Subject: Humanoid robots for our handling trials

Hello,

We run handling trials in warehouses and assembly halls that were laid out for people. We need a full-size, battery-electric humanoid robot that walks on two legs and works with two arms and five-fingered hands. We will take 30 in the first year and can't promise the same number or design after that.

Each robot must carry a 25 kg crate in both arms, held against the body, over level floors. One hand should also pick up loose parts of up to 300 g. It should reach 0.8 m from the shoulder and pass through a doorway 2.0 m high and 0.8 m wide. Our lifts and stands allow 100 kg for the unladen robot.

It works indoors in dry halls, for at least an hour and a half of hard work on one charge, and charges overnight, within ten hours. Our equipment is 48 V, and no circuit may go above 60 V DC.

People will stand near it. Someone beside the robot and someone across the hall must both be able to stop it, and its legs and arms must not give way when the power goes. For set-up it hangs from our crane by a bow shackle with a 12 mm pin. Our technicians must reach fuses and boards without taking the robot apart.

We can pay about €90,000 each, with any tooling included.

We understand that you have sheet metal, welding, machining, printing, painting and electronics assembly in house, and regular suppliers for castings, forgings, mouldings, extrusions, gears, motors, bearings and surface treatment.

Please send us a proposal.

Regards,
Head of trials

## Design

## One laden leg sets the loads

I design for 85 kg plus the 25 kg crate: 110 kg. In every step one leg carries all of it. A leg weighs about 14 kg, so its hip holds 96 kg. Held against the chest, the crate's centre lies about 0.3 m ahead of the shoulders, with 12.5 kg on each arm.

## Forty axes from a few drives

Fourteen strain wave modules in three sizes turn waist, hip roll and yaw, shoulders, arm yaw and forearms. Fourteen roller screw actuators, also in three sizes, bend hips, knees, ankles, elbows and wrists. Each hand has six servos. The neck is fixed; the waist turns the camera by 45° either way.

| Choice | Taken | Alternative, and why it loses |
|---|---|---|
| Knee, hip pitch | screw in the thigh | Largest rotary module: 217 N m peak; the bent knee needs 324 |
| Ankle | two 4 kN screws share both axes | One such screw per axis: the pitch screw alone gives 1,600 N × 55 mm = 88 N m rated; the ankle needs 129 |
| Shoulder pitch | module inside the chest | Outboard, 92 mm more a side: 0.62 + 0.18 = 0.80 m, the whole doorway |
| Covers | printed nylon | Injection moulding: a €30,000 mould adds €1,000 to each of 30 robots, per cover |
| Limb structure | milled 7075 | Castings: patterns for one year's series, and the heel block's 250 MPa is above common cast aluminium's yield |

## What the joints need and get

| Axis | Need, N m | Rated / peak, N m |
|---|---|---|
| Hip roll, with the other leg lifted | (82 × 0.122 + 14 × 0.244) × 9.81 = 132 | 87 / 217 |
| Hip pitch, load 0.1 m off | 96 × 9.81 × 0.1 = 94 | 105 / 280, mean |
| Knee at 35°, load line 0.1 m behind | 110 × 9.81 × 0.1 = 108 | 115 / 308 |
| Knee at 70°, 0.2 m, half as much again to accelerate | 324 | 140 / 372 |
| Ankle pitch, load 0.12 m ahead | 129 | 176 / 440, mean |
| Waist roll, 67 kg at 0.1 m | 66 | 87 / 217 |
| Shoulder pitch | 12.5 × 9.81 × 0.3 = 37, and about 5 for the forearm | 52 / 120 |
| Elbow at 90° | 12.5 × 9.81 × 0.29 = 36, and about 5 for the forearm | 51 / 128 |
| Wrist flexion, load 80 mm out | 10 | 14 / 22, mean |

A hip carries for about half of each stride, so its roll module sees 132 × √0.5 = 93 N m root mean square, above its rated 87. It can't stand laden on one leg for long. The upright yaw axes carry little torque, but a whole leg hangs on each hip yaw bearing: its crossed rollers stand 18 kN × 29 mm = 520 N m of tilt, and a hip asks 344 at its peaks.

## Screws, levers and brakes

The leg screw has a 5 mm lead. Its 8 kN peak takes 8,000 × 0.005 / (2π × 0.85) = 7.5 N m from a motor built round the nut. A four-point bearing in front locates the nut; the rear bearing floats. The rod's four flats run in a bronze guide, which stops it turning.

The price of a lever is uneven torque. The knee's arm is 47 mm at 70°, but 13 mm when straight and 15 mm at full bend. That suits walking, but not rising from a full squat with a load.

Without power, spring-applied brakes hold every body axis except the wrists. The leg brake's 6 N m holds 2π × 6 / 0.005 = 7.5 kN before friction; screw friction should lift that above the 8 kN peak. Finger worms lock themselves.

## Limbs as pairs of plates

Each thigh is two 8 mm plates, 76 mm apart, with both actuators between them. Yaw torque would shear such plates past each other, so a 6061 block is dowelled between them; a hollow web does the same in the upper arm. Hips and knees run in needle bearings on 15 mm case-hardened pins. The shin is one beam, forked at both ends.

## Thirty a year, without moulds

| Pieces | Material | Process, and what it asks |
|---|---|---|
| Yokes, limb plates, shins, heel blocks, pelvis plates | 7075-T6 | milled; rounded pocket corners |
| Torso frame, foot plates, thigh blocks, arm webs | 6061-T6 | milled |
| Module housings, actuator barrels, nose caps | 6061-T6 | turned, then milled; bores stepped for access from the ends |
| Tail caps | 7075-T6 | turned, then milled |
| Rotor shafts | stainless 303 | turned; non-magnetic beside the angle sensor |
| Pins; running spacers | 16MnCr5 or 42CrMo4; phosphor bronze | turned |
| Back plate, lid, head plate | 5052-H32 | laser-cut flat |
| Body covers, palms, fingers | PA12 | powder-printed, painted |
| Visor | resin | printed |
| Drive and power boards | FR4 | reflowed |

Gears, screws, motors, brakes, bearings, force sensors, hand servos, battery, computer and camera are bought. Repeated drive sizes keep set-ups and spares few.

## Power, stopping and cables

A 48 V, 38 Ah pack fills the chest. It feeds the drives' fused rails through two relays in series. On the button behind the neck, or a radio stop, the controller sets a lifted foot down, and the drives stop and brake; the relays open 1 s later, so the robot isn't let go in mid-movement. A braking resistor on the back lid holds the bus at 56 V.

CAN runs from drive to drive along each limb in a twisted pair. Power comes in PTFE wire, to hip pitch and knee each on a rail of its own. Loops cross the moving joints; most of those at the arms lie in conduit.

## Building it and opening it

1. Build and run in each drive alone.
2. Put the waist on the rear pelvis plate, then the torso frame while a straight key still reaches its screws.
3. Add hips, front pelvis plate, legs and feet.
4. Fit battery and boards, wire the legs, then build and wire the arms.
5. Fit covers, head, back, chest and lid.

The lid opens on the power board, its fuses and its plugs, and on the battery's two fuses. With the chest off too, the battery slides out forward.

## Check against the brief

- **25 kg against the body:** to be tested. The loads above stay within the peak torques, but hip roll on one leg and a knee at 70° pass the rated ones. Steady laden walking overloads the hip roll modules too: a stronger module, or the life and heat of this one at 93 N m, has to be worked out. A straight, level arm would ask 12.5 × 9.81 × 0.77 = 94 N m of a shoulder rated at 52, so it holds much less.
- **300 g in one hand:** needs 3 N of grip at a friction of 0.5; the thumb gives about 0.5 N m / 0.11 m = 4.5 N. To be tested.
- **Reach:** met, 390 + 108 + 192 + 122 + 84 = 896 mm.
- **Doorway:** met, 1.80 m with straight legs; about 0.62 m over the cable loops with the arms 5° out.
- **100 kg:** met at the 85 kg design mass, which must be confirmed by weighing.
- **Hard work:** 38 Ah / 20 A = 1.9 h at the estimated draw; to be tested. **Charging:** to be tested, 38 / 5 = 7.6 h and a short taper, with the charger supplied with each robot, 5 A at 13 × 4.2 = 54.6 V.
- **48 V, below 60 V:** met in normal running by the 56 V limit; braking peaks to be tested. Behind a blown fuse, where the resistor can't help, a braking drive shorts its windings from 58 V: 2 V over the resistor's 56 V and 2 V under the limit, which a threshold of 60 V would let it pass. Its overshoot with a fuse pulled is to be tested.
- **Two ways to stop:** met by the button for someone beside the robot. The radio's range is to be tested; its hand transmitter is supplied with each robot.
- **Holding without power:** missed at the wrists, which have no brakes; elsewhere to be tested. The wrist actuators need brakes too, or the crate can drop; their room in the forearm has to be worked out. A stop in mid-step can topple it, so the controller first sets the lifted foot down, within the 1 s before the relays open. A power cut locks the brakes at once, so it must also walk slowly enough to stay up then; that gait has to be worked out. Until tests with the crate, with stops in mid-step and with sudden power cuts show that it stays up, it may walk only on a short crane sling.
- **Shackle:** the lug has a 13 mm hole; the sling's clearance behind the head to be tested and, before the robot walks on the sling, a proof load that covers a laden fall into it.
- **Service access:** met for the power board, its fuses and the battery's own two, through the lid, and for the hand boards, under hand backs with three screws each. Deep in the pack the battery's fuses would be out of reach; in its back wall their caps open through two holes in the back plate, and no lead leaves the pack unfused. Missed for the drive boards, which lie inside their drives, and for the forearm's fuses, which lie under the elbow yoke. These fuses must move to holders that open from outside; their place and wiring have to be worked out. For the drive boards I ask the buyer: would exchanging a whole drive do, though at hips and waist that takes the pelvis apart?
- **€90,000:** not costed; the whole parts list must be priced, with suppliers' quotes, before I can offer it. Printing, milling without patterns and shared drives serve it.

Other trade-offs: both ankle axes can't reach their ends together. Leg actuators give rated force only up to 130 mm/s. The controller must keep arms off the trunk and legs off each other. Thighs, calves and upper arms are open behind, and forearms all round, and their levers can crush a hand there: all need flexible covers, under which the actuators' heat and the bend left at knees and elbows are to be tested.

The model that follows has no wrist brakes, no flexible limb covers and no outside holders for the forearm's fuses. These, the hip roll modules, the costing and a gait that stands a power cut hold up its release, as does the buyer's answer on the drive boards. Dowelled limb pieces are reamed together and replaced as a set.

design.py (build123d, millimetres) builds the pieces and their assembly, and ends with product, the parts list, where each made piece names the folder of its shop programs. Its other words: bodies: what moves as one, the first standing still; joins: how the copies of a body hold; joints: a tree, each at 0 in the pose drawn; loops: pins that close a linkage; couples: gears, screws, belts and cables; order: each copy with the way it comes from, and how far; show: about six seconds of the product at work; yearly: how many are made in a year; spec: the ratings, loads, sizes and flows of such a product; drives: what moves each axis; tools: tool points with their payload; balances: it walks, flies, swims or balances; harnesses: wires and cables with their ends, holds and runs, cut to length; tolerances: datums, sizes and fits that matter, by piece. Part 1 of 5:

FILE: design.py
"""X is the robot's left, y its back, z up. Each piece of a limb is drawn upright, about the joint that it hangs on."""

import math
from bisect import bisect
from contextlib import contextmanager
from dataclasses import dataclass
from functools import cache
from itertools import accumulate

from build123d import *


# ---------------------------------------------------------------- skeleton
HIP_X, HIP_DROP, HIP_FORWARD = 122, 145, 10  # roll axis from the middle; pitch axis under it, and before the yaw axis
HIP_PIVOT, KNEE_PIVOT = (-15, -4), (2, -310)  # the axes (y, z) from the top of the thigh's centre line
SHIN_PIVOT = (12.5, 15.5)  # the knee from the top of the shin's centre line: the calf folds past the thigh
SHIN, ANKLE_HEIGHT = 425, 80
WAIST_RISE, WAIST_Y = 82, 8  # waist roll axis over the hips'; waist yaw axis behind theirs
SHOULDER_X, SHOULDER_Y, SHOULDER_Z = 195, -24, 438  # from the waist roll axis
UPPER_ARM, ELBOW_FORWARD = 390, 10
FOREARM, WRIST_OUT = 192, -4  # from the twist flange to the wrist cross

LEG_SPREAD, HIP_FLEX, KNEE_FLEX = 1, 16, 35
ARM_POSE = {"left": (11, 17, 0, 15, 0, -1, 17, 40, 22), "right": (10, 17.5, 0, 14, 0, -10, 18, 80, 45)}
SIDES = {"left": 1, "right": -1}

# Turned inward, an arm meets the trunk and a leg the other leg: the controller keeps them apart
# The two axes of an ankle or wrist share two strokes: each has its whole range, but not both at once
# Ranges from the upright pose
RANGES = {
    "waist roll": (-20, 20), "waist yaw": (-45, 45),
    "hip roll": (-15, 40), "hip yaw": (-35, 65), "hip pitch": (-35, 110), "knee": (0, 145),
    "ankle pitch": (-40, 45), "ankle roll": (-20, 20),
    "shoulder pitch": (-35, 125), "shoulder roll": (-10, 120), "arm yaw": (-30, 30),
    "elbow": (-10, 135),  # ends where the forearm fills the notch of the upper arm's cover
    "forearm twist": (-90, 90), "wrist flexion": (-40, 40), "wrist deviation": (-40, 40), "digit": (0, 90),
}

# Actuator pins (y, z), each from the joint of the link that carries it
HIP_ANCHOR, HIP_LEVER = (62, -270), (42, -20)
KNEE_ANCHOR, KNEE_LEVER = (-55, 10), (-19, 42.5)
ANKLE_ANCHOR, ANKLE_LEVER, ANKLE_SPREAD = (22, -155), (60, 8), 29
ELBOW_ANCHOR, ELBOW_LEVER = (62, -134), (21, 29)
WRIST_ANCHOR, WRIST_LEVER, WRIST_SPREAD = (0, -26), (20, 0), 28  # (x, z)

# Mean lever arms over each range. Hip, knee and elbow have 1.35 times as much at mid-range and 0.3 to 0.5 at the
# ends; each drive is listed with one torque
LEVER_ARMS = {"hip pitch": 35, "knee": 35, "ankle pitch": 55, "ankle roll": 26, "elbow": 26.5,
              "wrist flexion": 18, "wrist deviation": 25.5}

# Screws of the harnesses' tie mounts
RAIL_MOUNT, SHIN_MOUNTS = (44, 90), [(-16, -141), (0, -334)]
PITCH_MOUNT, ARM_MOUNT, FOREARM_MOUNTS = (76, 322), (100, 262), [(25, -15), (25, 15)]

# ---------------------------------------------------------------- fits and standard parts
PLAY, SIDE_PLAY, SPIGOT_PLAY, LEAD_IN = 0.04, 0.1, 0.12, 0.4
PRESS, SEAT, DOWEL_FIT = 0.03, 0.01, 0.012  # interference of bushes and needle bearings, ball bearings (m5) and dowels (m6)
BOND, RETAIN = 0.06, 0.02  # gaps for epoxy, and for retaining compound round a bearing
PITCH = {2: 0.4, 2.5: 0.45, 3: 0.5, 4: 0.7, 5: 0.8, 6: 1, 8: 1.25, 10: 1.5, 12: 1.75}
CORE = {2: 1.6, 2.5: 2.05, 3: 2.5, 4: 3.3, 5: 4.2, 6: 5, 8: 6.8, 10: 8.5, 12: 10.2}
CLEAR = {2: 2.4, 2.5: 2.9, 3: 3.4, 4: 4.5, 5: 5.5, 6: 6.6, 8: 9}
COUNTERBORE = {3: 6.5, 4: 7.6, 5: 9.5, 6: 11}
CAP_HEAD = {2: (3.8, 1.5), 2.5: (4.5, 2), 3: (5.5, 2.5), 4: (7, 3), 5: (8.5, 4), 6: (10, 5), 8: (13, 6)}  # ISO 4762: head, key
BUTTON_HEAD = {3: (5.7, 1.65, 2), 4: (7.6, 2.2, 2.5), 5: (9.5, 2.75, 3)}  # ISO 7380: head, height, key
BALL_BEARINGS = {"688": (8, 16, 5), "6800": (10, 19, 5), "6801": (12, 21, 5), "6802": (15, 24, 5)}
# DIN 6799 by pin: groove, outside, thick
CLIPS = {5: (4, 9, 0.7), 8: (6, 12, 0.7), 10: (8, 16, 1), 12: (9, 18.5, 1.1), 15: (12, 23, 1.3)}
# Needle bearings: pin, outside, width. NK 15/20 stands 22 kN; a hip asks 4.4 kN of one in walking and 11 kN at its peaks
HIP_NEEDLES, KNEE_NEEDLES, ELBOW_NEEDLES = (15, 23, 20), (15, 23, 16), (8, 12, 10)  # NK 15/20, NK 15/16, HK0810
BUSHES = {4: (6, 4, 9), 10: (12, 8, 18)}  # flanged bushes by pin: outside, length, flange
BUSH_FLANGE, BALL_WIDTH, BOARD = 1, 22, 1.6


# ---------------------------------------------------------------- drives
@dataclass(frozen=True)
class Rotary:
    """A strain wave module. z runs from its output face to its rear."""

    name: str
    outside: float
    end: float  # the housing's rear face
    gear: int  # catalogue size of the strain wave gear
    ratio: int
    gear_d: float
    gear_end: float
    cup: float  # the flexspline's length, that of the catalogue's long-cup series
    spline: float  # the circular spline's width
    flange_d: float  # also the circle of the output bearing's rollers
    roller: tuple  # their diameter, and the bearing's static rating in kN
    flex_d: float
    gear_bolts: tuple  # thread, circle, length, count
    out_bolts: tuple  # thread, circle, count
    cover_bolts: tuple  # thread, circle, angles
    stator: tuple  # outside, bore
    rear_bore: float
    bearing: str
    brake_d: float
    board: tuple  # piece, diameter, screw circle, circle of the motor's terminals
    torque: tuple  # rated and peak N m, degrees a second
    grams: tuple  # outer ring, inner ring, circular spline, flexspline, wave generator, stator, rotor
    foot_z: float = 0  # the middle of the foot, and the pivot opposite

    @property
    def cup_z(self):
        return self.gear_end - RUNNING_GAP - self.cup

    @property
    def race_end(self):
        return self.cup_z + CUP_BOSS - RUNNING_GAP

    @property
    def spline_z(self):
        return self.gear_end - self.spline

    @property
    def stator_z(self):
        return self.gear_end + FRONT_WALL + RUNNING_GAP

    @property
    def shield_z(self):
        return self.end - 31

    @property
    def shield_seat(self):
        return self.shield_z + NEST

    @property
    def board_z(self):
        return self.end - 12


JOINT_BOARD, TWIST_BOARD = ("Joint board", 70, 62, 50), ("Twist board", 52, 45, 34)
# A cover that passes the torque on has a screw in each rib that the bus plug and the next module's foot leave free
PLAIN_COVER_SCREWS, FLANGE_COVER_SCREWS = (0, 120, 240), (0, 20, 60, 120, 160, 180, 200, 240, 260, 280, 300, 340)
ELBOW_YOKE_SCREWS = (0, 60, 120, 180, 240, 300)
# Twelve M4 at 4.4 kN each hold 325 N m under the gear and 375 N m under the flange cover, at a friction of 0.15
LARGE = Rotary("Large", 104, 104, 25, 120, 92, 45, 34, 10, 68, (5, 21), 63, (4, 82, 45, 12), (6, 52, 6), (4, 95, FLANGE_COVER_SCREWS),
               (72, 44), 86, "6802", 44, JOINT_BOARD, (87, 217, 150), (205, 380, 260, 70, 150, 400, 150), 53)
# Its bearing stands 18 kN x 29 mm = 520 N m of tilt; a hip asks 146 N m in walking and 344 at its peaks
MEDIUM = Rotary("Medium", 88, 92, 20, 160, 81, 40, 29, 8, 58, (5, 18), 50, (4, 72, 40, 12), (5, 40, 6), (4, 80, FLANGE_COVER_SCREWS),
                (56, 34), 72, "6802", 44, JOINT_BOARD, (52, 120, 200), (165, 280, 190, 48, 90, 180, 56), 47)
SMALL = Rotary("Small", 66, 78, 14, 100, 56, 31, 23.5, 7, 38, (2.5, 6), 35, (3, 48, 30, 6), (4, 31, 4), (3, 60, ELBOW_YOKE_SCREWS),
               (40, 24), 54, "6800", 30, TWIST_BOARD, (10, 28, 360), (65, 80, 80, 24, 45, 65, 20))
HOUSING_START, PILOT, COVER, FLANGE_COVER = 2, 1.5, 5, 8
CUP_BOSS, RUNNING_GAP = 3, 0.5  # the flexspline's boss is sunk in the output flange
FRONT_WALL, NEST = 7, 3.5  # the hubs of both rotor bearings reach so far into the stator's end windings
WAVE_WASHER = (0.2, 1, 1.3)  # its strip, its fitted and its free height
FLUTES, FLUTE_R, FLUTE_DEPTH = 18, 7, 1.6
FOOT_Z, FOOT_PROUD, FOOT_THICK, FOOT_HALF, FOOT_BOLTS, FOOT_PILOT, PIVOT_SEAT = MEDIUM.foot_z, 3, 11, 49, (43, 39), 20, 2
SOCKET_WINDOW, UPRIGHT_SOCKET = {LARGE: 36, MEDIUM: 30, SMALL: 23}, (0, -22)  # width of the side window; place of the rear socket
SHIELD_FLANGE, SHIELD_SCREWS = 8, (90, 205, 320)  # unevenly spaced, so that an end shield goes on one way only
SHIELD_PLAY = 0.08  # H7/f7: end shields and bearing brackets slide into their housings
STATOR_EAR, CARRIER_BORE, CARRIER_Z = (8.5, 2), 5.5, 10  # the ear that clocks a stator; the output magnet's seat in the shaft
BREATHER, BREATHER_SEAT = (0, 55), 0.6 - MEDIUM.outside / 2
ZERO_HOLES, ZERO_SLOT = [(0, 12), (15, 12)], (0, 16)  # on the arm's drums
FOOT_ZERO_HOLES = [(-15, 8), (15, 8), (-15, 86)]  # the same on both flanks of a drum with a foot
OUTRIGGER_ROOT, OUTRIGGER_FACE, OUTRIGGER_TIP = 32, 36, 82  # holds the cables behind the elbow
OUTRIGGER_PLATE, OUTRIGGER_BOLTS = 7.94, [(0, 33.5), (0, 39.5)]
TERMINAL_D, MOTOR_TERMINALS, BRAKE_TERMINALS, BOARD_SCREWS = 1, (-20, 0, 20), (170, 190), (45, 135, 225, 315)


@dataclass(frozen=True)
class Linear:
    """An inverted roller screw actuator. z runs from the bearing bracket's rear face toward the rod."""

    name: str
    outside: float
    screw: tuple  # diameter, lead
    stroke: float
    rollers: float  # their length
    nut: tuple  # outside, bore
    rod: tuple  # a rounded square: across its flats, corner radius; its thread
    main: tuple  # four-point bearing: outside, width
    bearing: str
    stator: tuple  # outside, bore, stack
    bolt: float
    guide: float  # its length
    stud: float  # the load cell's thread
    eye: tuple  # pin, ball, outside, width
    tail: float  # from the rear pin to the rear cap
    rod_end: float  # from the front pin to the rod's shoulder
    board: tuple  # piece, diameter, screw circle, circle of the motor's terminals
    force: tuple  # rated and peak N, mm a second
    grams: tuple  # nut, rod, stator, rotor, bearing ring, rod end
    brake: tuple = ()  # N m and grams

    @property
    def stator_start(self):
        return 15 + BRAKE_LENGTH * bool(self.brake)

    @property
    def lead_d(self):
        return 1.6 if self.board is ACTUATOR_BOARD else TERMINAL_D

    @property
    def nut_end(self):
        return NUT_START + self.stroke + self.rollers + 6

    @property
    def main_end(self):
        return self.nut_end - 8

    @property
    def length(self):
        return self.main_end + 2

    @property
    def nose(self):
        return self.nut_end + 1 + self.guide + WIPER

    @property
    def tail_wall(self):
        return self.stud + 1

    @property
    def back(self):
        return -BOARD_ROOM - self.tail_wall

    @property
    def lugs(self):
        return ring(self.outside + self.bolt, 4, 45)


NUT_START, BOARD_ROOM, BRACKET, KNEE_SHANK = 10, 13, 8, 49
BRACKET_FLOOR, BEARING_FLOAT = 3, 0.5  # the nut's rear bearing slides in its bracket, and stands so far off the floor
BRAKE_START, BRAKE_LENGTH, WIPER, INSULATOR, SHIM = 11.5, 16, 1.5, 0.3, 0.5
# With three discs the brakes hold 9.2 and 6.1 kN, more than the peak forces: a full squat asks 8 kN of each knee, and the
# payload on a straight arm 3.6 kN of the elbow
BRAKE_DISCS = (1.6, 3.6, 5.6)
BARREL_START = 2  # the bearing bracket stands so far out of the barrel, as the spigot that centres the tail cap
ACTUATOR_BOARD, WRIST_BOARD = ("Actuator board", 48, 41, 42), ("Wrist board", 37, 31, 29)
LEG = Linear("Leg", 60, (15, 5), 92, 28, (30, 25), (13, 2.1, 12), (47, 9), "6801", (55, 37, 80), 4, 10, 10,
             (12, 22, 30, 11), 25, 31, ACTUATOR_BOARD, (3000, 8000, 300), (220, 300, 630, 162, 24, 40), (6, 140))
LIMB = Linear("Limb", 54, (13.5, 4.5), 88, 26, (25, 21), (11, 2.1, 10), (42, 9), "6801", (49, 32, 66), 3, 10, 8,
              (10, 21, 27, 9), 26, 29, ACTUATOR_BOARD, (1600, 4000, 300), (145, 208, 430, 115, 21, 27), (3.6, 115))
WRIST = Linear("Wrist", 42, (5, 1.8), 42, 12, (12, 8.4), (5, 1.1, 4), (24, 6), "688", (36, 19, 24), 2.5, 5, 6,
               (5, 14, 18, 4.4), 26.5, 20, WRIST_BOARD, (400, 600, 220), (28, 17, 110, 22, 5, 7))
HEADERS = {JOINT_BOARD: ((0, 27), 4), ACTUATOR_BOARD: ((0, 14.2), 6)}  # the right-angle bus sockets: place, ways in a row
BRACKET_D = {LEG: 56.5, LIMB: 50.5, WRIST: 39}
ACTUATOR_TERMINALS, ACTUATOR_BOARD_SCREWS, NUT_BRAKE_TERMINALS = (245, 270, 295), (20, 160), (177, 190)
# The link board stands over the actuator board's bridge on two pairs of pins (supply, return)
LINK_POSTS, LINK_GAP, LINK_EDGE = [(s * x, y) for s in (-1, 1) for x, y in ((18.9, -11.2), (20.5, -7.5))], 3, -3.5
SHIMS = {4: 8, 6: 12, 8: 14, 10: 16, 12: 18}  # DIN 988 by bore: outside


# ================================================================ sketches and features
X, Y, Z = Vector(1, 0, 0), Vector(0, 1, 0), Vector(0, 0, 1)
CUT, KEEP = Mode.SUBTRACT, Mode.INTERSECT
FAR = 600


def polar(d, angle):
    return d / 2 * math.cos(math.radians(angle)), d / 2 * math.sin(math.radians(angle))


def ring(d, count, first=0):
    return [polar(d, first + 360 * k / count) for k in range(count)]


def corners(u, v, about=(0, 0)):
    return [(about[0] + a * u, about[1] + b * v) for a in (-1, 1) for b in (-1, 1)]


def moved(spots, u, v):
    return [(a + u, b + v) for a, b in spots]


def both(half):
    """An outline that is symmetric about u = 0, from its right half."""
    return [*half, *((-p[0], *p[1:]) for p in reversed(half) if p[0])]


def point(axis, uv, w):
    """Sketches across x are drawn in (y, z), across y in (x, z), across z in (x, y)."""
    u, v = uv[:2]
    return Vector(w, u, v) if axis.X else Vector(u, w, v) if axis.Y else Vector(u, v, w)


def across(axis, w):
    return Plane.YZ.offset(w) if axis.X else Plane.XZ.offset(-w) if axis.Y else Plane.XY.offset(w)


def joined(arcs):
    """A face from arcs (start, middle, end) and sharp corners, with lines between them."""
    edges = []
    for arc, following in zip(arcs, arcs[1:] + arcs[:1]):
        if len(arc) == 3:
            edges.append(Edge.make_three_point_arc(*arc))
        if (following[0] - arc[-1]).length > 1e-6:
            edges.append(Edge.make_line(arc[-1], following[0]))
    return Face(Wire(edges))


def outline(points):
    """A polygon through (u, v), or (u, v, radius) for a rounded corner."""
    arcs = []
    for before, here, after in zip(points[-1:] + points[:-1], points, points[1:] + points[:1]):
        p, r = Vector(here[:2]), sum(here[2:])
        a, b = (Vector(before[:2]) - p).normalized(), (Vector(after[:2]) - p).normalized()
        half = math.acos(max(a.dot(b), -1)) / 2
        leg = r / math.tan(half)
        arcs.append([p + a * leg, p + (a + b).normalized() * (r / math.sin(half) - r), p + b * leg] if r else [p])
    return joined(arcs)


def belt(wheels):
    """The outline of a belt laid anticlockwise round circles (u, v, radius); a negative radius is a hollow."""
    normals = [math.atan2(b[1] - a[1], b[0] - a[0]) - math.acos(round((a[2] - b[2]) / math.dist(a[:2], b[:2]), 9))
               for a, b in zip(wheels, wheels[1:] + wheels[:1])]
    arcs = []
    for (u, v, r), start, end in zip(wheels, normals[-1:] + normals[:-1], normals):
        sweep = (end - start) % math.tau - (math.tau if r < 0 else 0)
        turns = (start, start + sweep / 2, start + sweep) if r else (0,)
        arcs.append([Vector(u + r * math.cos(t), v + r * math.sin(t)) for t in turns])
    return joined(arcs)


def rect(u0, u1, v0, v1, r=0):
    return outline([(u0, v0, r), (u1, v0, r), (u1, v1, r), (u0, v1, r)])


def pad(width, height, at=(0, 0), r=0):
    return rect(at[0] - width / 2, at[0] + width / 2, at[1] - height / 2, at[1] + height / 2, r)


def disc(d, at=(0, 0)):
    return Face(Wire.make_circle(d / 2, Plane((*at[:2], 0))))


def hexagon(flats):
    return outline(ring(flats / math.cos(math.pi / 6), 6))


def slab(axis, sketch, start, end, mode=Mode.ADD):
    """Extrudes one sketch or several along an axis, from start to end."""
    faces = [across(axis, start) * face for face in (sketch if isinstance(sketch, list) else [sketch])]
    return extrude(faces, abs(end - start), dir=axis * math.copysign(1, end - start), mode=mode)


def chamfered(profile):
    """The corners (diameter, z) of a turned profile whose points may carry a chamfer as a third number."""
    points = []
    for before, here, after in zip(profile[-1:] + profile[:-1], profile, profile[1:] + profile[:1]):
        for other in (before, after) if here[2:] else (before,):
            share = sum(here[2:]) / math.hypot((other[0] - here[0]) / 2, other[1] - here[1])
            points.append((here[0] + (other[0] - here[0]) * share, here[1] + (other[1] - here[1]) * share))
    return points


def turned(profile, mode=Mode.ADD):
    """Revolves a profile of (diameter, z) about z."""
    return revolve(Plane.XZ * outline([(d / 2, z) for d, z in chamfered(profile)]), Axis.Z, mode=mode)


def tube(bore, outside, start, end, mode=Mode.ADD):
    return turned([(bore, start), (outside, start), (outside, end), (bore, end)], mode)


def drill(axis, d, spots, start=-FAR, end=FAR):
    slab(axis, [disc(d, at) for at in spots], start, end, CUT)


def tap(axis, thread, spots, start, end):
    """Blind tapped holes, with the core drilled two pitches deeper."""
    drill(axis, thread, spots, start, end)
    drill(axis, CORE[thread], spots, start, end + math.copysign(2 * PITCH[thread], end - start))


def counterbore(axis, thread, spots, seat, top):
    drill(axis, CLEAR[thread], spots, seat, seat + math.copysign(20, seat - top))
    drill(axis, COUNTERBORE[thread], spots, seat, top)


def posts(axis, d, spots, start, end):
    slab(axis, [disc(d, at) for at in spots], start, end)


def lofted(axis, sections, ruled=False):
    """A solid through (place, sketch) along an axis."""
    return Solid.make_loft([(across(axis, w) * face).outer_wire() for w, face in sections], ruled)


def oval(u0, u1, v0, v1, fullness):
    """A superellipse in a box: fullness 2 is an ellipse, 6 nearly square."""
    shape = lambda c: math.copysign(abs(c) ** (2 / fullness), c) / 2
    fine = [Vector((u0 + u1) / 2 + (u1 - u0) * shape(round(c, 9)), (v0 + v1) / 2 + (v1 - v0) * shape(round(s, 9)))
            for c, s in (polar(2, 90 + k) for k in range(361))]
    run = [0, *accumulate((b - a).length for a, b in zip(fine, fine[1:]))]
    spots = [(bisect(run, s) - 1, s) for s in (run[-1] * k / 24 for k in range(24))]
    points = [fine[i] + (fine[i + 1] - fine[i]) * ((s - run[i]) / (run[i + 1] - run[i])) for i, s in spots]
    return Face(Wire([Edge.make_spline(points, periodic=True, parameters=list(range(25)))]))


def evened(rows, count=18):
    """Rows at even steps, on curves that pass through the given ones and never overshoot them."""
    steps = [math.hypot(b[0] - a[0], max(abs(v - u) for u, v in zip(a[1:], b[1:]))) for a, b in zip(rows, rows[1:])]
    rates = [[(v - u) / h for u, v in zip(a, b)] for a, b, h in zip(rows, rows[1:], steps)]
    mean = lambda p, q: 2 * p * q / (p + q) if p * q > 0 else 0
    slopes = [rates[0], *(list(map(mean, a, b)) for a, b in zip(rates, rates[1:])), rates[-1]]
    starts, out = [0, *accumulate(steps[:-1])], []
    for s in (sum(steps) * i / (count - 1) for i in range(count)):
        k = bisect(starts, s) - 1
        t, h = (s - starts[k]) / steps[k], steps[k]
        out.append([(1 - t) ** 2 * ((1 + 2 * t) * a + t * h * p) + t * t * ((3 - 2 * t) * b + (t - 1) * h * q)
                    for a, b, p, q in zip(rows[k], rows[k + 1], slopes[k], slopes[k + 1])])
    return out


def sculpted(axis, rows, wall=0):
    """A smooth solid through rows of (place, u0, u1, v0, v1, fullness, lean); with a wall, the room inside it.

    lean is the share of the wall that lies along the axis: 0 on upright sides, 1 under a top, -1 over a bottom.
    """
    inner = []
    for w, u0, u1, v0, v1, fullness, lean in evened(rows):
        side = wall * math.sqrt(max(1 - lean * lean, 0.1))
        inner.append((w - wall * lean, oval(u0 + side, u1 - side, v0 + side, v1 - side, fullness)))
    return lofted(axis, inner)


def mirrored(piece, plane=Plane.YZ):
    with BuildPart() as other:
        add(piece)
        mirror(about=plane, mode=Mode.REPLACE)
    return other.part


# ================================================================ standard parts
def make_cap_screw(d, length):
    head, key = CAP_HEAD[d]
    with BuildPart() as screw:
        turned([(0, -length), (d, -length, 0.12 * d), (d, 0), (head, 0), (head, d, 0.1 * d), (0, d)])
        slab(Z, hexagon(key), 0.45 * d, d, CUT)
    return screw.part


def make_button_screw(d, length):
    head, high, key = BUTTON_HEAD[d]
    with BuildPart() as screw:
        turned([(0, -length), (d, -length, 0.12 * d), (d, 0), (head, 0), (0.92 * head, 0.4 * high),
                (0.45 * head, high), (0, high)])
        slab(Z, hexagon(key), 0.4 * high, high, CUT)
    return screw.part


def make_tapping_screw(d, length):
    with BuildPart() as screw:
        turned([(0, -length), (0.2 * d, -length), (d, 0.8 * d - length), (d, 0), (1.9 * d, 0),
                (1.9 * d, 0.83 * d, 0.33 * d), (0, 0.83 * d)])
        slab(Z, [pad(d, 0.2 * d), pad(0.2 * d, d)], 0.38 * d, d, CUT)
    return screw.part


def make_nut():
    """ISO 4032 M4."""
    with BuildPart() as nut:
        slab(Z, hexagon(7), 0, 3.2)
        drill(Z, 4, [(0, 0)])
    return nut.part


def make_ring(bore, outside, width):
    with BuildPart() as part:
        tube(bore, outside, 0, width)
    return part.part


def make_inner_ring(bore, outside, width):
    return make_ring(bore, bore + 0.32 * (outside - bore), width)


def make_outer_ring(bore, outside, width):
    """The outer ring with its balls and shields."""
    inner, land = bore + 0.32 * (outside - bore) + 0.1, outside - 0.32 * (outside - bore)
    with BuildPart() as part:
        tube(land, outside, 0, width)
        tube(inner, land, 0.3, width - 0.3)
    return part.part


def make_needle_bearing(sizes):
    pin, outside, width = sizes
    return make_ring(pin + 0.02, outside, width)


def needle_seat(sizes):
    """A press fit in light alloy: ISO N7 for a machined ring (NK), P7 for a drawn cup (HK)."""
    return round(sizes[1] - PRESS, 2)


def make_wave_washer(bearing):
    """Three waves that bear on a ball bearing's outer ring."""
    strip, _, free = WAVE_WASHER
    outside = BALL_BEARINGS[bearing][1]
    wave = lambda d: Edge.make_spline([Vector(*at, (free - strip) * (0, 0.5, 1, 0.5)[k % 4]) for k, at in enumerate(ring(d, 12))],
                                      periodic=True, parameters=list(range(13)))
    with BuildPart() as washer:
        add(Solid.extrude(Face.make_surface_from_curves(wave(outside - 3.5), wave(outside - 0.4)), Z * strip))
    return washer.part


def make_flanged_bush(pin):
    outside, length, flange = BUSHES[pin]
    with BuildPart() as bush:
        tube(pin + PLAY, outside + PRESS, -length, 0)
        tube(pin + PLAY, flange, 0, BUSH_FLANGE - SIDE_PLAY)
    return bush.part


def make_dowel(d, length):
    with BuildPart() as dowel:
        turned([(0, 0), (d + DOWEL_FIT, 0, 0.3), (d + DOWEL_FIT, length, 0.3), (0, length)])
    return dowel.part


def make_clip(pin):
    groove, outside, thick = CLIPS[pin]
    with BuildPart() as clip:
        tube(groove, outside, 0, thick)
        slab(Z, rect(0, outside, -0.42 * groove, 0.42 * groove), 0, thick, CUT)
    return clip.part


def make_insert():
    with BuildPart() as insert:
        tube(4, 5, -INSERT, 0)
    return insert.part


MOUNT_BRIDGE, MOUNT_HEIGHT = 7.5, 4


def make_tie_mount():
    with BuildPart() as mount:
        slab(Z, belt([(0, 0, 4), (4, -4, 0), (4, 4, 0)]), 0, 2)
        slab(Y, pad(8, MOUNT_HEIGHT, (MOUNT_BRIDGE, MOUNT_HEIGHT / 2)), -4, 4)
        slab(Y, pad(5, 4, (MOUNT_BRIDGE, 0)), -4, 4, CUT)
        drill(Z, CLEAR[3], [(0, 0)])
    return mount.part


PIN_HEAD, PIN_FLOAT, PIN_PLAY = 2, 0.2, 0.02
PIN_TIP = {5: 3, 8: 3, 10: 3, 12: 3, 15: 4.2}  # by pin: its length past the grip, with the edge that DIN 6799 asks


def pin_profile(d, grip):
    return [(0, -PIN_HEAD), (d + 4, -PIN_HEAD, LEAD_IN), (d + 4, 0), (d - PIN_PLAY, 0),
            (d - PIN_PLAY, grip + PIN_TIP[d], LEAD_IN), (0, grip + PIN_TIP[d])]


def make_pin(d, grip):
    """A headed, hardened hinge pin with a groove for a DIN 6799 clip."""
    groove, _, thick = CLIPS[d]
    with BuildPart() as pin:
        turned(pin_profile(d, grip))
        tube(groove, d, grip + PIN_FLOAT, grip + PIN_FLOAT + thick + 0.05, CUT)
    return pin.part


def sleeve_seat(pin):
    return pin + 3


def sleeve_profile(pin, outside, length, plate=0):
    """A spacer; with a plate's thickness, it has a spigot that is pressed into that plate and lines the pin's hole."""
    bore, spigot, end = pin + PRESS, sleeve_seat(pin) + PRESS, length - SIDE_PLAY
    foot = [(bore, -plate, 0.3), (spigot, -plate, LEAD_IN), (spigot, 0)] if plate else [(bore, 0, 0.3)]
    return [*foot, (outside, 0, LEAD_IN), (outside, end, LEAD_IN), (bore, end, 0.3)]


def make_sleeve(*sizes):
    with BuildPart() as sleeve:
        turned(sleeve_profile(*sizes))
    return sleeve.part


# ================================================================ rotary modules
def output_bolts(m):
    _, circle, count = m.out_bolts
    return ring(circle, count, 180 / count)


def output_thread_end(m):
    return m.race_end - 3


def cover_bolts(m, plain=False):
    _, circle, angles = m.cover_bolts
    return [polar(circle, a) for a in (PLAIN_COVER_SCREWS if plain else angles)]


def bearing_seat(drive):
    return BALL_BEARINGS[drive.bearing][1] + RETAIN


def bearing_hub(m):
    return BALL_BEARINGS[m.bearing][1] + (3 if m is SMALL else 4)


def winding_room(m):
    return m.stator[0] - 1.5


def winding_floor(m):
    return m.gear_end + FRONT_WALL - NEST


def gear_bolts(m):
    _, circle, _, count = m.gear_bolts
    return ring(circle, count, 90 + 180 / count)


def gear_bolt_seat(m):
    thread, _, length, _ = m.gear_bolts
    return m.gear_end + 1.5 * thread - length


def brake_bolts(m):
    return ring(m.brake_d - 5, 2, 90)


def brake_terminals(m):
    return [polar(m.brake_d - 5, a) for a in BRAKE_TERMINALS]


def shield_bolts(m):
    return [polar((m.stator[0] + m.rear_bore - 1) / 2, a) for a in SHIELD_SCREWS]


def stator_ear(m, play=0):
    d, proud = STATOR_EAR
    return belt([(m.stator[0] / 2 + proud - d / 2 - k, 0, (d - play) / 2) for k in (0, 1)])


def front_bearing_z(m):
    return m.gear_end + FRONT_WALL - BALL_BEARINGS[m.bearing][2]


def washer_seat(m):
    return front_bearing_z(m) - WAVE_WASHER[1]


def housing_bore(m):
    """From the gear's seat past the front bearing and the stator to the end shield's seat."""
    seat, stator, room, wall = bearing_seat(m), m.stator[0], winding_room(m), m.gear_end + FRONT_WALL
    return [(m.gear_d, HOUSING_START), (m.gear_d, m.gear_end), (seat - 3.8, m.gear_end), (seat - 3.8, washer_seat(m)),
            (seat, washer_seat(m)), (seat, wall), (room, wall), (room, m.stator_z),
            (stator, m.stator_z), (stator, m.shield_seat), (m.rear_bore, m.shield_seat), (m.rear_bore, m.end)]


def socket_window(m, start=0):
    return rect(-SOCKET_WINDOW[m] / 2, SOCKET_WINDOW[m] / 2, start, FAR, 4)


def make_housing(m, foot=False):
    """The fluted drum. With a foot on +y it has a pivot boss on -y; without, a window for the bus plug."""
    r, middle = m.outside / 2, (0, m.foot_z)
    flutes = ring(m.outside + 2 * (FLUTE_R - FLUTE_DEPTH), FLUTES, 180 / FLUTES)
    top, under = r + FOOT_PROUD, r + FOOT_PROUD - FOOT_THICK
    throat = (math.sqrt((r + FLUTE_R) ** 2 - (under - FLUTE_R) ** 2), under - FLUTE_R, -FLUTE_R)
    footed = belt(both([(0, 0, r), throat, (FOOT_HALF, under, 0), (FOOT_HALF - 2, top - 2, 2)]))
    with BuildPart() as housing:
        slab(Z, footed if foot else disc(m.outside), HOUSING_START, m.end)
        if foot:
            slab(Z, rect(-0.37 * r, 0.37 * r, -top, 0), HOUSING_START, m.end)
        drill(Z, 2 * FLUTE_R, [(x, y) for x, y in flutes if abs(x) > 1 and (y < 0.4 * r or not foot)])
        if foot:
            drill(Y, 6, corners(*FOOT_BOLTS, middle), top, under - 7)
            drill(Y, FOOT_PILOT, [middle], top, top - 2)
            drill(Y, 10, [middle], -top, PIVOT_SEAT - top)
            tap(Y, 8, [middle], -top, PIVOT_SEAT + 11 - top)
        else:
            slab(Z, socket_window(m), m.board_z, m.end, CUT)
        if m is MEDIUM and not foot:
            drill(Y, 13, [BREATHER], -FAR, BREATHER_SEAT)
            tap(Y, 5, [BREATHER], BREATHER_SEAT, BREATHER_SEAT + 7)
            drill(Y, CORE[5], [BREATHER], BREATHER_SEAT, 0)
        if m is MEDIUM:
            for y, z in FOOT_ZERO_HOLES if foot else ZERO_HOLES:
                for side in (-1, 1) if foot else (1,):
                    drill(X, 4.2, [(y, z)], side * (math.sqrt(r * r - y * y) - 1.5), side * FAR)
        if m is SMALL:
            slab(Z, rect(-r, r, OUTRIGGER_ROOT, 2 * r), 0, m.end, CUT)
            tap(Y, 3, OUTRIGGER_BOLTS, OUTRIGGER_ROOT, OUTRIGGER_ROOT - 7)
            slab(Y, pad(11, 4, ZERO_SLOT, 1.9), -r, 3 - r, CUT)
        turned([(0, HOUSING_START), *housing_bore(m), (0, m.end)], CUT)
        tube(bearing_hub(m), winding_room(m), winding_floor(m), m.stator_z, CUT)
        slab(Z, stator_ear(m), m.shield_seat - 7.5, m.shield_seat, CUT)
        tap(Z, 4, shield_bolts(m), m.shield_seat, m.shield_seat - 9)
        tap(Z, m.gear_bolts[0], gear_bolts(m), m.gear_end, gear_bolt_seat(m) + m.gear_bolts[2] + 1.2)
        tap(Z, m.cover_bolts[0], cover_bolts(m, foot), m.end, m.end - 10)
    return housing.part


def make_breather():
    with BuildPart() as plug:
        slab(Z, hexagon(11), 0, 4)
        turned([(2, -5), (5, -5, 0.5), (5, 4), (9, 4), (9, 7, 1), (2, 7)])
    return plug.part


def cover_plate(m, thick, plain=False):
    """The features that all rear covers share: a spigot, room for the board's parts, and the screw holes."""
    tube(m.rear_bore - 4, m.rear_bore - SPIGOT_PLAY, -PILOT, 0)
    drill(Z, m.rear_bore - 4, [(0, 0)], -PILOT, 2)
    drill(Z, CLEAR[m.cover_bolts[0]], cover_bolts(m, plain), 0, thick)


BOX_BOLTS = [(-24, 14), (24, 14)]


def make_rear_cover(m):
    with BuildPart() as cover:
        slab(Z, disc(m.outside + 2), 0, COVER)
        cover_plate(m, COVER, plain=True)
        slab(Z, pad(22, 16, UPRIGHT_SOCKET, 3.5), 0, COVER, CUT)
        drill(Z, 3, BOX_BOLTS)
    return cover.part


def make_flange_cover(m):
    """Closes one module and carries the foot of the next."""
    u, v = FOOT_BOLTS
    with BuildPart() as cover:
        slab(Z, pad(max(2 * FOOT_HALF, m.outside + 2), m.outside + 2, r=8), 0, FLANGE_COVER)
        posts(Z, FOOT_PILOT - SPIGOT_PLAY, [(0, 0)], FLANGE_COVER, FLANGE_COVER + PILOT)
        cover_plate(m, FLANGE_COVER)
        slab(Z, socket_window(m), -PILOT, 0, CUT)
        slab(Z, socket_window(m, m.board[1] / 2 - 5), 0, FLANGE_COVER, CUT)  # room for a finger on the plug's latch
        drill(Z, COUNTERBORE[4], cover_bolts(m), FLANGE_COVER - 4.5, FLANGE_COVER)
        drill(Z, CLEAR[6], corners(u, v))
    return cover.part


def make_output_outer_ring(m):
    with BuildPart() as race:
        tube(m.flange_d + 0.1, m.gear_d - PLAY, HOUSING_START, m.race_end)
        turned(roller_track(m, 0.1), CUT)
        tube(0, m.flange_d + 3, HOUSING_START, HOUSING_START + 2, CUT)
        counterbore(Z, m.gear_bolts[0], gear_bolts(m), gear_bolt_seat(m), 0)
    return race.part


def roller_track(m, play=0):
    z, half = m.cup_z / 2 + 3, 0.7 * m.roller[0] + play
    return [(m.flange_d - 1, z - half - 0.5), (m.flange_d + 2 * half, z), (m.flange_d - 1, z + half + 0.5)]


def cup_boss_d(m):
    return round(0.64 * m.flex_d)


def make_output_inner_ring(m):
    """The output flange, with the crossed rollers round it."""
    with BuildPart() as race:
        turned([(12, -PILOT), (m.flange_d - PLAY, -PILOT, LEAD_IN), (m.flange_d - PLAY, m.race_end), (12, m.race_end)])
        turned(roller_track(m))
        tube(0, cup_boss_d(m), m.cup_z, m.race_end, CUT)
        drill(Z, m.out_bolts[0], output_bolts(m), -PILOT, output_thread_end(m))
    return race.part


def gear_spacer_profile(m):
    bore, outside = m.flange_d + 3, m.gear_d - SHIELD_PLAY
    return [(bore, m.race_end, 0.3), (outside, m.race_end, LEAD_IN), (outside, m.spline_z, LEAD_IN), (bore, m.spline_z, 0.3)]


def make_gear_spacer(m):
    """Spans the cup's length, from the output bearing to the circular spline."""
    with BuildPart() as spacer:
        turned(gear_spacer_profile(m))
        drill(Z, CLEAR[m.gear_bolts[0]], gear_bolts(m))
    return spacer.part


def make_circular_spline(m):
    with BuildPart() as spline:
        tube(m.flex_d + 0.2, m.gear_d - PLAY, m.spline_z, m.gear_end)
        drill(Z, CLEAR[m.gear_bolts[0]], gear_bolts(m))
    return spline.part


def make_flexspline(m):
    boss, floor, rim, wall = cup_boss_d(m), m.cup_z + CUP_BOSS, m.cup_z + m.cup, 0.7
    with BuildPart() as cup:
        turned([(3, m.cup_z), (boss, m.cup_z), (boss, floor), (m.flex_d, floor), (m.flex_d, rim),
                (m.flex_d - 2 * wall, rim), (m.flex_d - 2 * wall, floor + wall), (3, floor + wall)])
    return cup.part


def shaft_end_d(m):
    return BALL_BEARINGS[m.bearing][0] - 2


def make_wave_generator(m):
    with BuildPart() as generator:
        tube(shaft_end_d(m) - 0.02, m.flex_d - 1.5, 0, 7)
        tube(shaft_end_d(m) + 8, m.flex_d - 14, 0, 3, CUT)
    return generator.part


def shaft_profile(m):
    """Austenitic, so that it leaves the field of the output encoder's magnet alone."""
    seat, end, front, rear = BALL_BEARINGS[m.bearing][0] + SEAT, shaft_end_d(m), m.gear_end, m.shield_z
    return [(end, front - 8, LEAD_IN), (end, front - 1), (seat, front - 1, LEAD_IN), (seat, front + FRONT_WALL),
            (end + 4.5, front + FRONT_WALL), (end + 4.5, rear), (seat, rear), (seat, rear + 7, LEAD_IN), (end, rear + 7),
            (end, rear + 17, 0.3), (CARRIER_BORE, rear + 17), (CARRIER_BORE, rear + CARRIER_Z - 1),
            (4.5, rear + CARRIER_Z - 1), (4.5, front - 8)]


# A cup for the output encoder's magnet, on the tip of its rod; it runs greased in the end of the rotor shaft
CARRIER_PROFILE = [(3.1, 0), (CARRIER_BORE - SIDE_PLAY, 0, 0.3), (CARRIER_BORE - SIDE_PLAY, 7), (4.1, 7), (4.1, 5), (0, 5),
                   (0, 4), (3.1, 4)]


def make_turned(profile):
    with BuildPart() as part:
        turned(profile)
    return part.part


def wound_stack(outside, bore, stack):
    """Twelve coils on a laminated stack, and the ring that connects them."""
    coil = rect(bore / 2 + 0.6, outside / 2 - 1.6, -bore / 10, bore / 10)
    tube(bore, outside - BOND, 0, stack)
    slab(Z, [Rot(0, 0, 30 * k) * coil for k in range(12)], -3, stack + 2)
    tube(bore + 1, outside - 2.4, stack + 2, stack + 3)


def stack_of(m):
    return round(m.shield_z - RUNNING_GAP - m.stator_z)


def motor_terminals(m):
    return [polar(m.board[3], a) for a in MOTOR_TERMINALS]


def board_screws(m):
    return [polar(m.board[2], a) for a in BOARD_SCREWS[::2]]


def make_rotary_stator(m):
    stack = stack_of(m)
    with BuildPart() as stator:
        wound_stack(*m.stator, stack)
        slab(Z, stator_ear(m, 2 * SIDE_PLAY), stack - 3, stack)
        posts(Z, TERMINAL_D, motor_terminals(m), stack + 3, m.board_z + 2.5 - m.stator_z)
    return stator.part


def make_rotary_rotor(m):
    return make_ring(shaft_end_d(m) + 4.5 + BOND, m.stator[1] - 1, stack_of(m))


def shield_top(m):
    return m.board_z - m.shield_z - INSULATOR


def brake_room(m):
    return m.board[2] - 6


def shield_notch(angle):
    return Rot(0, 0, angle) * pad(30, 11 if angle == SHIELD_SCREWS[0] else 8, (30, 0))


def shield_profile(m):
    seat, hub, top, room = bearing_seat(m), bearing_hub(m), shield_top(m), brake_room(m)
    rim = m.rear_bore - SHIELD_PLAY
    return [(seat, 0, 0.3), (hub, 0), (hub, NEST), (rim, NEST, LEAD_IN), (rim, SHIELD_FLANGE), (m.board[1] - 1, SHIELD_FLANGE),
            (m.board[1] - 1, top), (room, top), (room, 6.5), (seat - 2.5, 6.5), (seat - 2.5, 5), (seat, 5)]


def make_end_shield(m):
    """Carries the rear bearing, the brake and the drive board. Its rim is notched for three screws and the socket's pegs."""
    with BuildPart() as shield:
        turned(shield_profile(m))
        slab(Z, [shield_notch(a) for a in SHIELD_SCREWS], SHIELD_FLANGE, FAR, CUT)
        drill(Z, CLEAR[4], shield_bolts(m))
        drill(Z, 2.4, motor_terminals(m))
        drill(Z, 2, brake_bolts(m))
        tap(Z, 2, board_screws(m), shield_top(m), shield_top(m) - 6)
    return shield.part


def make_shield_insulator(m):
    """Self-adhesive, heat-conducting silicone sheet between the drive board and its end shield, wider than the shield's rim."""
    with BuildPart() as sheet:
        tube(brake_room(m) - 1, m.board[1], 0, INSULATOR)
        if m.board in HEADERS:
            slab(Z, rect(-4.5, 4.5, 0, FAR), 0, INSULATOR, CUT)
        drill(Z, CLEAR[2], board_screws(m))
    return sheet.part


BRAKE_SCREW_SEAT = 7


def make_brake_body(m):
    with BuildPart() as brake:
        tube(shaft_end_d(m) + 5, m.brake_d, 0, 8)
        tube(0, m.brake_d - 9, 5, 6.7, CUT)
        drill(Z, CLEAR[2], brake_bolts(m))
        slab(Z, [belt([(x, y, 2.2), (2 * x, 2 * y, 2.2)]) for x, y in brake_bolts(m)], BRAKE_SCREW_SEAT, 8, CUT)
        posts(Z, TERMINAL_D, brake_terminals(m), 8, 15)
    return brake.part


def make_brake_disc(m):
    with BuildPart() as rotor:
        tube(shaft_end_d(m) - 0.02, shaft_end_d(m) + 4, 0.5, 8.5)
        tube(shaft_end_d(m) + 4, m.brake_d - 10, 5.1, 6.6)
    return rotor.part


def peg_holes(at, ways, turn=0):
    """For the pegs of a right-angle Micro-Fit 3.0 header with two rows of so many ways."""
    half = max(1.5 * ways - 3.65, 0)
    drill(Z, 3, [tuple((Pos(*at) * Rot(0, 0, turn) * Pos(u, 1.8)).position) for u in {-half, half}])


def make_round_board(d, screws, motor, pins, header, lead_d=TERMINAL_D):
    with BuildPart() as board:
        slab(Z, disc(d), 0, BOARD)
        drill(Z, 2.2, screws)
        drill(Z, lead_d + 0.2, motor)
        if pins:
            drill(Z, TERMINAL_D + 0.2, pins)
        if header:
            peg_holes(*header)
    return board.part


def make_rotary_board(m):
    return make_round_board(m.board[1], board_screws(m), motor_terminals(m), brake_terminals(m), HEADERS.get(m.board))


def output_seat(axis, m, face, into, thick, at=(0, 0), sunk=0):
    """The pilot recess and screw holes by which a piece sits on a module's output flange."""
    spots = [(at[0] + u, at[1] + v) for u, v in output_bolts(m)]
    drill(axis, m.flange_d, [at], face, face + into * PILOT)
    drill(axis, CLEAR[m.out_bolts[0]], spots, face, face + into * thick)
    if sunk:
        drill(axis, COUNTERBORE[m.out_bolts[0]], spots, face + into * thick, face + into * (thick + sunk))


# ================================================================ linear actuators
def lugged(a):
    """The outline of the caps and of the housing's ends: a circle with four blended screw lugs."""
    r, lug, blend, reach = a.outside / 2, a.bolt + 0.2, 5, (a.outside + a.bolt) / 2
    spread = math.degrees(math.acos(((r + blend) ** 2 + reach**2 - (lug + blend) ** 2) / (2 * reach * (r + blend))))
    wheels = []
    for angle in range(45, 360, 90):
        wheels += [(*polar(2 * (r + blend), angle - spread), -blend), (*polar(2 * reach, angle), lug),
                   (*polar(2 * (r + blend), angle + spread), -blend), (0, 0, r)]
    return belt(wheels)


def lug_length(a):
    return 3 * a.bolt


def brake_seat(a):
    return a.stator[0] + 0.4


def barrel_bore(a):
    stator, _, stack = a.stator
    seat, width, front = a.main[0] + RETAIN, a.main[1], a.stator_start + stack
    shoulder = BRAKE_START + BRAKE_LENGTH
    rear = [(brake_seat(a), BRACKET), (brake_seat(a), shoulder), (stator, shoulder)] if a.brake else [(stator, BRACKET)]
    return [(BRACKET_D[a], BARREL_START, 0.3), (BRACKET_D[a], BRACKET), *rear, (stator, front),
            (stator - 2, front), (stator - 2, a.main_end - width - 4), (seat - 4, a.main_end - width - 4),
            (seat - 4, a.main_end - width), (seat, a.main_end - width), (seat, a.length, 0.3)]


def make_barrel(a):
    with BuildPart() as barrel:
        slab(Z, disc(a.outside - 0.6), BARREL_START, a.length)
        for start in (BARREL_START, a.length - lug_length(a)):
            slab(Z, lugged(a), start, start + lug_length(a))
        turned([*barrel_bore(a), (2 * a.outside, a.length), (2 * a.outside, BARREL_START)], KEEP)
        tap(Z, a.bolt, a.lugs, BARREL_START, BARREL_START + 2 * a.bolt)
        tap(Z, a.bolt, a.lugs, a.length, a.length - 2 * a.bolt)
    return barrel.part


CAP_FLANGE = 5
TAIL_SCREW_SEAT = BARREL_START - CAP_FLANGE


def tail_cap_profile(a, flange):
    room, body = a.board[1] + 0.6, a.outside - 0.6
    return [(a.stud, a.back), (0.4 * body, a.back), (body, -BOARD_ROOM - 2), (body, TAIL_SCREW_SEAT), (flange, TAIL_SCREW_SEAT),
            (flange, BARREL_START), (BRACKET_D[a], BARREL_START, 0.3), (BRACKET_D[a], 0), (room, 0), (room, -BOARD_ROOM),
            (a.stud, -BOARD_ROOM)]


def make_tail_cap(a):
    """Clamps the bearing bracket, houses the drive board and takes the load cell's stud.

    Cap and board are both centred on the bracket, so the cell's contacts land within 0.25 of the middle of their 0.7 rings.
    """
    with BuildPart() as cap:
        turned(tail_cap_profile(a, 2 * a.outside))
        slab(Z, lugged(a), a.back, BARREL_START, KEEP)
        drill(Z, CLEAR[a.bolt], a.lugs)
        drill(Z, CAP_HEAD[a.bolt][0] + 0.7, a.lugs, a.back, TAIL_SCREW_SEAT)
        slab(Z, pad(14 if a is WRIST else 25, a.outside, (0, a.outside / 2)), -BOARD_ROOM, BARREL_START, CUT)
        slab(Z, rect(-7, 7, a.board[1] / 2 - 6, FAR, 5), a.back, BARREL_START, CUT)  # room for a finger on the plug
    return cap.part


def nose_cap_profile(a, flange):
    seat, bush, nip = a.main[0], a.rod[0] + 4, a.main_end - PRESS
    return [(seat - 4, nip), (seat - PLAY, nip, 0.3), (seat - PLAY, a.length), (flange, a.length),
            (flange, a.length + CAP_FLANGE), (seat + 3, a.length + CAP_FLANGE), (seat + 3, a.nose, 4), (bush, a.nose),
            (bush, a.nut_end + 1), (seat - 4, a.nut_end + 1)]


def make_nose_cap(a):
    """Clamps the four-point bearing and carries the rod's guide."""
    with BuildPart() as cap:
        turned(nose_cap_profile(a, 2 * a.outside))
        slab(Z, lugged(a), 0, a.nose, KEEP)
        slab(Z, guide_section(a), 0, a.nose, CUT)
        drill(Z, CLEAR[a.bolt], a.lugs)
    return cap.part


def rod_section(a, play=0):
    flats, r, _ = a.rod
    return pad(flats + play, flats + play, r=r)


def guide_section(a, play=0):
    return pad(a.rod[0] + 5 - play, a.rod[0] + 5 - play, r=2.6 if a is WRIST else 3.5)


def make_rod_guide(a):
    """Takes the motor's torque from the rod's four flats into the square seat of the nose cap: 9 MPa at the rated force."""
    with BuildPart() as guide:
        slab(Z, guide_section(a, SIDE_PLAY), 0, a.guide)
        slab(Z, rod_section(a, BOND), 0, a.guide, CUT)
    return guide.part


def make_wiper(a):
    """Keeps the nut's grease in the guide, and grit out."""
    with BuildPart() as wiper:
        slab(Z, guide_section(a, SIDE_PLAY), 0, WIPER)
        slab(Z, rod_section(a, -0.2), 0, WIPER, CUT)
    return wiper.part


def make_roller_nut(a):
    outside, bore = a.nut
    collar = a.main_end - a.main[1]
    with BuildPart() as nut:
        tube(bore, outside, NUT_START, a.nut_end)
        tube(bore, outside + 3.5, collar - 3, collar)
        tube(bore, outside + SEAT, collar, a.main_end - 1)
        tube(1.4 * a.rod[0], outside, a.nut_end - 2, a.nut_end)
    return nut.part


def rod_shoulder(a):
    return a.nose + 1


def rod_thread(a):
    return a.rod[2] + 1.5


def make_roller_rod(a):
    """The screw as it lies when fully drawn in, with its planet rollers between two cages."""
    bore, start = a.nut[1] - 0.1, NUT_START + 3.5
    with BuildPart() as rod:
        slab(Z, rod_section(a), start, rod_shoulder(a))
        tube(0, a.rod[2], rod_shoulder(a), rod_shoulder(a) + rod_thread(a))
        tube(0, 0.62 * bore, start, start + a.rollers)
        posts(Z, 0.2 * bore, ring(0.79 * bore, 9), start, start + a.rollers)
        for z in (start, start + a.rollers - 2):
            tube(0, bore, z, z + 2)
    return rod.part


def make_lock_nut(a):
    outside = a.main[0] - 7
    with BuildPart() as nut:
        turned([(a.nut[0], 0), (a.nut[0] + 3.5, 0), (outside, 1.5), (outside, 7), (a.nut[0], 7)])
        slab(Z, [pad(3, 3, at) for at in ring(outside, 4)], 0, 7, CUT)
    return nut.part


def plug_profile(a):
    seat = BALL_BEARINGS[a.bearing][0] + (0.008 if a is WRIST else SEAT)
    bore = a.nut[1] + (0.045 if a is WRIST else 0.07)
    shoulder = BRACKET + BEARING_FLOAT
    return [(0, 4.7), (6.1, 4.7), (6.1, 3), (seat, 3, 0.3), (seat, shoulder), (seat + 2, shoulder), (seat + 2, BRACKET + 1),
            (a.nut[0], BRACKET + 1), (a.nut[0], NUT_START), (bore, NUT_START), (bore, NUT_START + 3, 0.3),
            (0, NUT_START + 3)]


def actuator_terminals(a):
    return [polar(a.board[3], angle) for angle in ACTUATOR_TERMINALS]


def actuator_board_screws(a):
    return [polar(a.board[2], angle) for angle in ACTUATOR_BOARD_SCREWS]


def nut_brake_terminals(a):
    return [polar(a.board[3], angle) for angle in NUT_BRAKE_TERMINALS if a.brake]


def lead_holes(a):
    """Where the leads of motor and brake cross the bracket, which faces the other way."""
    return [(-x, y) for x, y in actuator_terminals(a) + nut_brake_terminals(a)]


def socket_relief(a):
    return rect(-5.5, 5.5, 0, 12, 2.6) if a is WRIST else rect(-11, 11, 0, 19, 2.6)


def bracket_profile(a):
    seat, outside, nipped = bearing_seat(a), BRACKET_D[a] - SHIELD_PLAY, BRACKET + PRESS
    return [(seat - 2.5, 0), (outside, 0), (outside, nipped), (seat, nipped, 0.3), (seat, BRACKET_FLOOR),
            (seat - 2.5, BRACKET_FLOOR)]


def make_bracket(a):
    """Carries the nut's rear bearing, and leads the drive board's heat into the barrel."""
    with BuildPart() as bracket:
        turned(bracket_profile(a))
        slab(Z, socket_relief(a), 0, 2, CUT)
        drill(Z, 4.2, lead_holes(a))
        drill(Z, 2, actuator_board_screws(a))
    return bracket.part

def make_insulator(a):
    """Self-adhesive, heat-conducting silicone sheet between the drive board and its bracket."""
    with BuildPart() as sheet:
        tube(bearing_seat(a) - 2.5, a.board[1], 0, INSULATOR)
        slab(Z, socket_relief(a), 0, INSULATOR, CUT)
        drill(Z, 3, lead_holes(a))
        drill(Z, CLEAR[2], actuator_board_screws(a))
    return sheet.part


def lead_ways(a):
    return [polar(a.stator[0] - 4.4, angle) for angle in ACTUATOR_TERMINALS]


def make_actuator_stator(a):
    """Its three sleeved leads pass the brake in grooves, and step inward to the board."""
    stack, r = a.stator[2], a.lead_d / 2
    start, crank = stack + 3, stack + a.stator_start - BRAKE_START + 1
    with BuildPart() as stator:
        wound_stack(*a.stator)
        if a.brake:
            posts(Z, a.lead_d, lead_ways(a), start, crank)
            slab(Z, [belt([(*p, r), (*q, r)]) for p, q in zip(lead_ways(a), actuator_terminals(a))], crank, crank + a.lead_d)
        posts(Z, a.lead_d, actuator_terminals(a), crank + a.lead_d if a.brake else start, stack + a.stator_start + 2.8)
    return stator.part


def make_nut_brake(a):
    """A spring-applied multi-disc brake round the roller nut; z runs toward the board."""
    with BuildPart() as brake:
        tube(a.nut[0] + 4, brake_seat(a) - BOND, 0, BRAKE_LENGTH)
        for z in BRAKE_DISCS:
            tube(0, brake_seat(a) - 9, z - 0.1, z + 1.1, CUT)
        slab(Z, [belt([(x, y, 1.2), (x, 2 * y, 1.2)]) for x, y in lead_ways(a)], 0, BRAKE_LENGTH, CUT)
        posts(Z, TERMINAL_D, nut_brake_terminals(a), BRAKE_LENGTH, BRAKE_LENGTH + BRAKE_START + 2.8)
    return brake.part


def make_nut_brake_disc(a):
    with BuildPart() as rotor:
        tube(a.nut[0] - 0.02, a.nut[0] + 3, 0.5, 8.5)
        for z in BRAKE_DISCS:
            tube(a.nut[0] + 3, brake_seat(a) - 10, z, z + 1)
    return rotor.part


def make_actuator_rotor(a):
    return make_ring(a.nut[0] + BOND, a.stator[1] - 1, a.stator[2])


def make_actuator_board(a):
    pins = nut_brake_terminals(a) + LINK_POSTS * (a.board is ACTUATOR_BOARD)
    return make_round_board(a.board[1], actuator_board_screws(a), actuator_terminals(a), pins, HEADERS.get(a.board), a.lead_d)


def make_link_board():
    """Carries the bridge's DC link: nine capacitors and a suppressor."""
    with BuildPart() as board:
        slab(Z, disc(ACTUATOR_BOARD[1] - 0.5), 0, BOARD)
        slab(Z, rect(-FAR, FAR, LINK_EDGE, FAR), 0, BOARD, CUT)
        drill(Z, TERMINAL_D + 0.2, LINK_POSTS)
    return board.part


def make_link_post():
    """Its short tail ends inside the lower board, which lies flat on its insulator."""
    with BuildPart() as post:
        tube(0, TERMINAL_D, 0.2 - BOARD, LINK_GAP + BOARD + 1)
        tube(0, 1.8, 0, LINK_GAP)
    return post.part


def eye(a):
    _, ball, outside, width = a.eye
    slab(X, disc(outside), -width / 2, width / 2)
    tube(0, width - 0.4, ball / 2, outside / 2 + 2)
    Sphere(ball / 2 + PLAY, rotation=(0, 90, 0), mode=CUT)


def make_rod_end(a):
    neck, thread = a.eye[2] / 2 + 1, a.rod[2]
    with BuildPart() as end:
        eye(a)
        turned([(0, neck), (thread + 3.5, neck, 1.5), (thread + 3.5, a.rod_end), (0, a.rod_end)])
        drill(Z, thread, [(0, 0)], a.rod_end - rod_thread(a) - 1, a.rod_end)
    return end.part


CELL_RINGS = (0, 1, 2)  # radii of the contacts for supply, signal and ground, which meet rings on the board at any angle


def make_load_cell(a, shank=0):
    """A rod end with a strain gauge cell and its amplifier in the shank; three spring contacts on a stem reach the drive board."""
    neck, cell, end = a.eye[2] / 2 + 1, 0.75 * a.eye[2], a.tail + shank
    pads, seat = end - a.back - INSULATOR - BOARD, end - SHIM
    with BuildPart() as sensor:
        eye(a)
        turned([(0, neck), (0.7 * cell, neck, 1.5), (0.7 * cell, end - 7), (cell, end - 7), (cell, seat), (a.stud, seat),
                (a.stud, end + a.tail_wall), (4.8, end + a.tail_wall), (4.8, pads - 3), (0, pads - 3)])
        posts(Z, 0.4, [polar(2 * r, 180 * r) for r in CELL_RINGS], pads - 3, pads)
    return sensor.part


def cell_pin(a):
    return THIGH_PIN if a is LEG else a.eye[0]
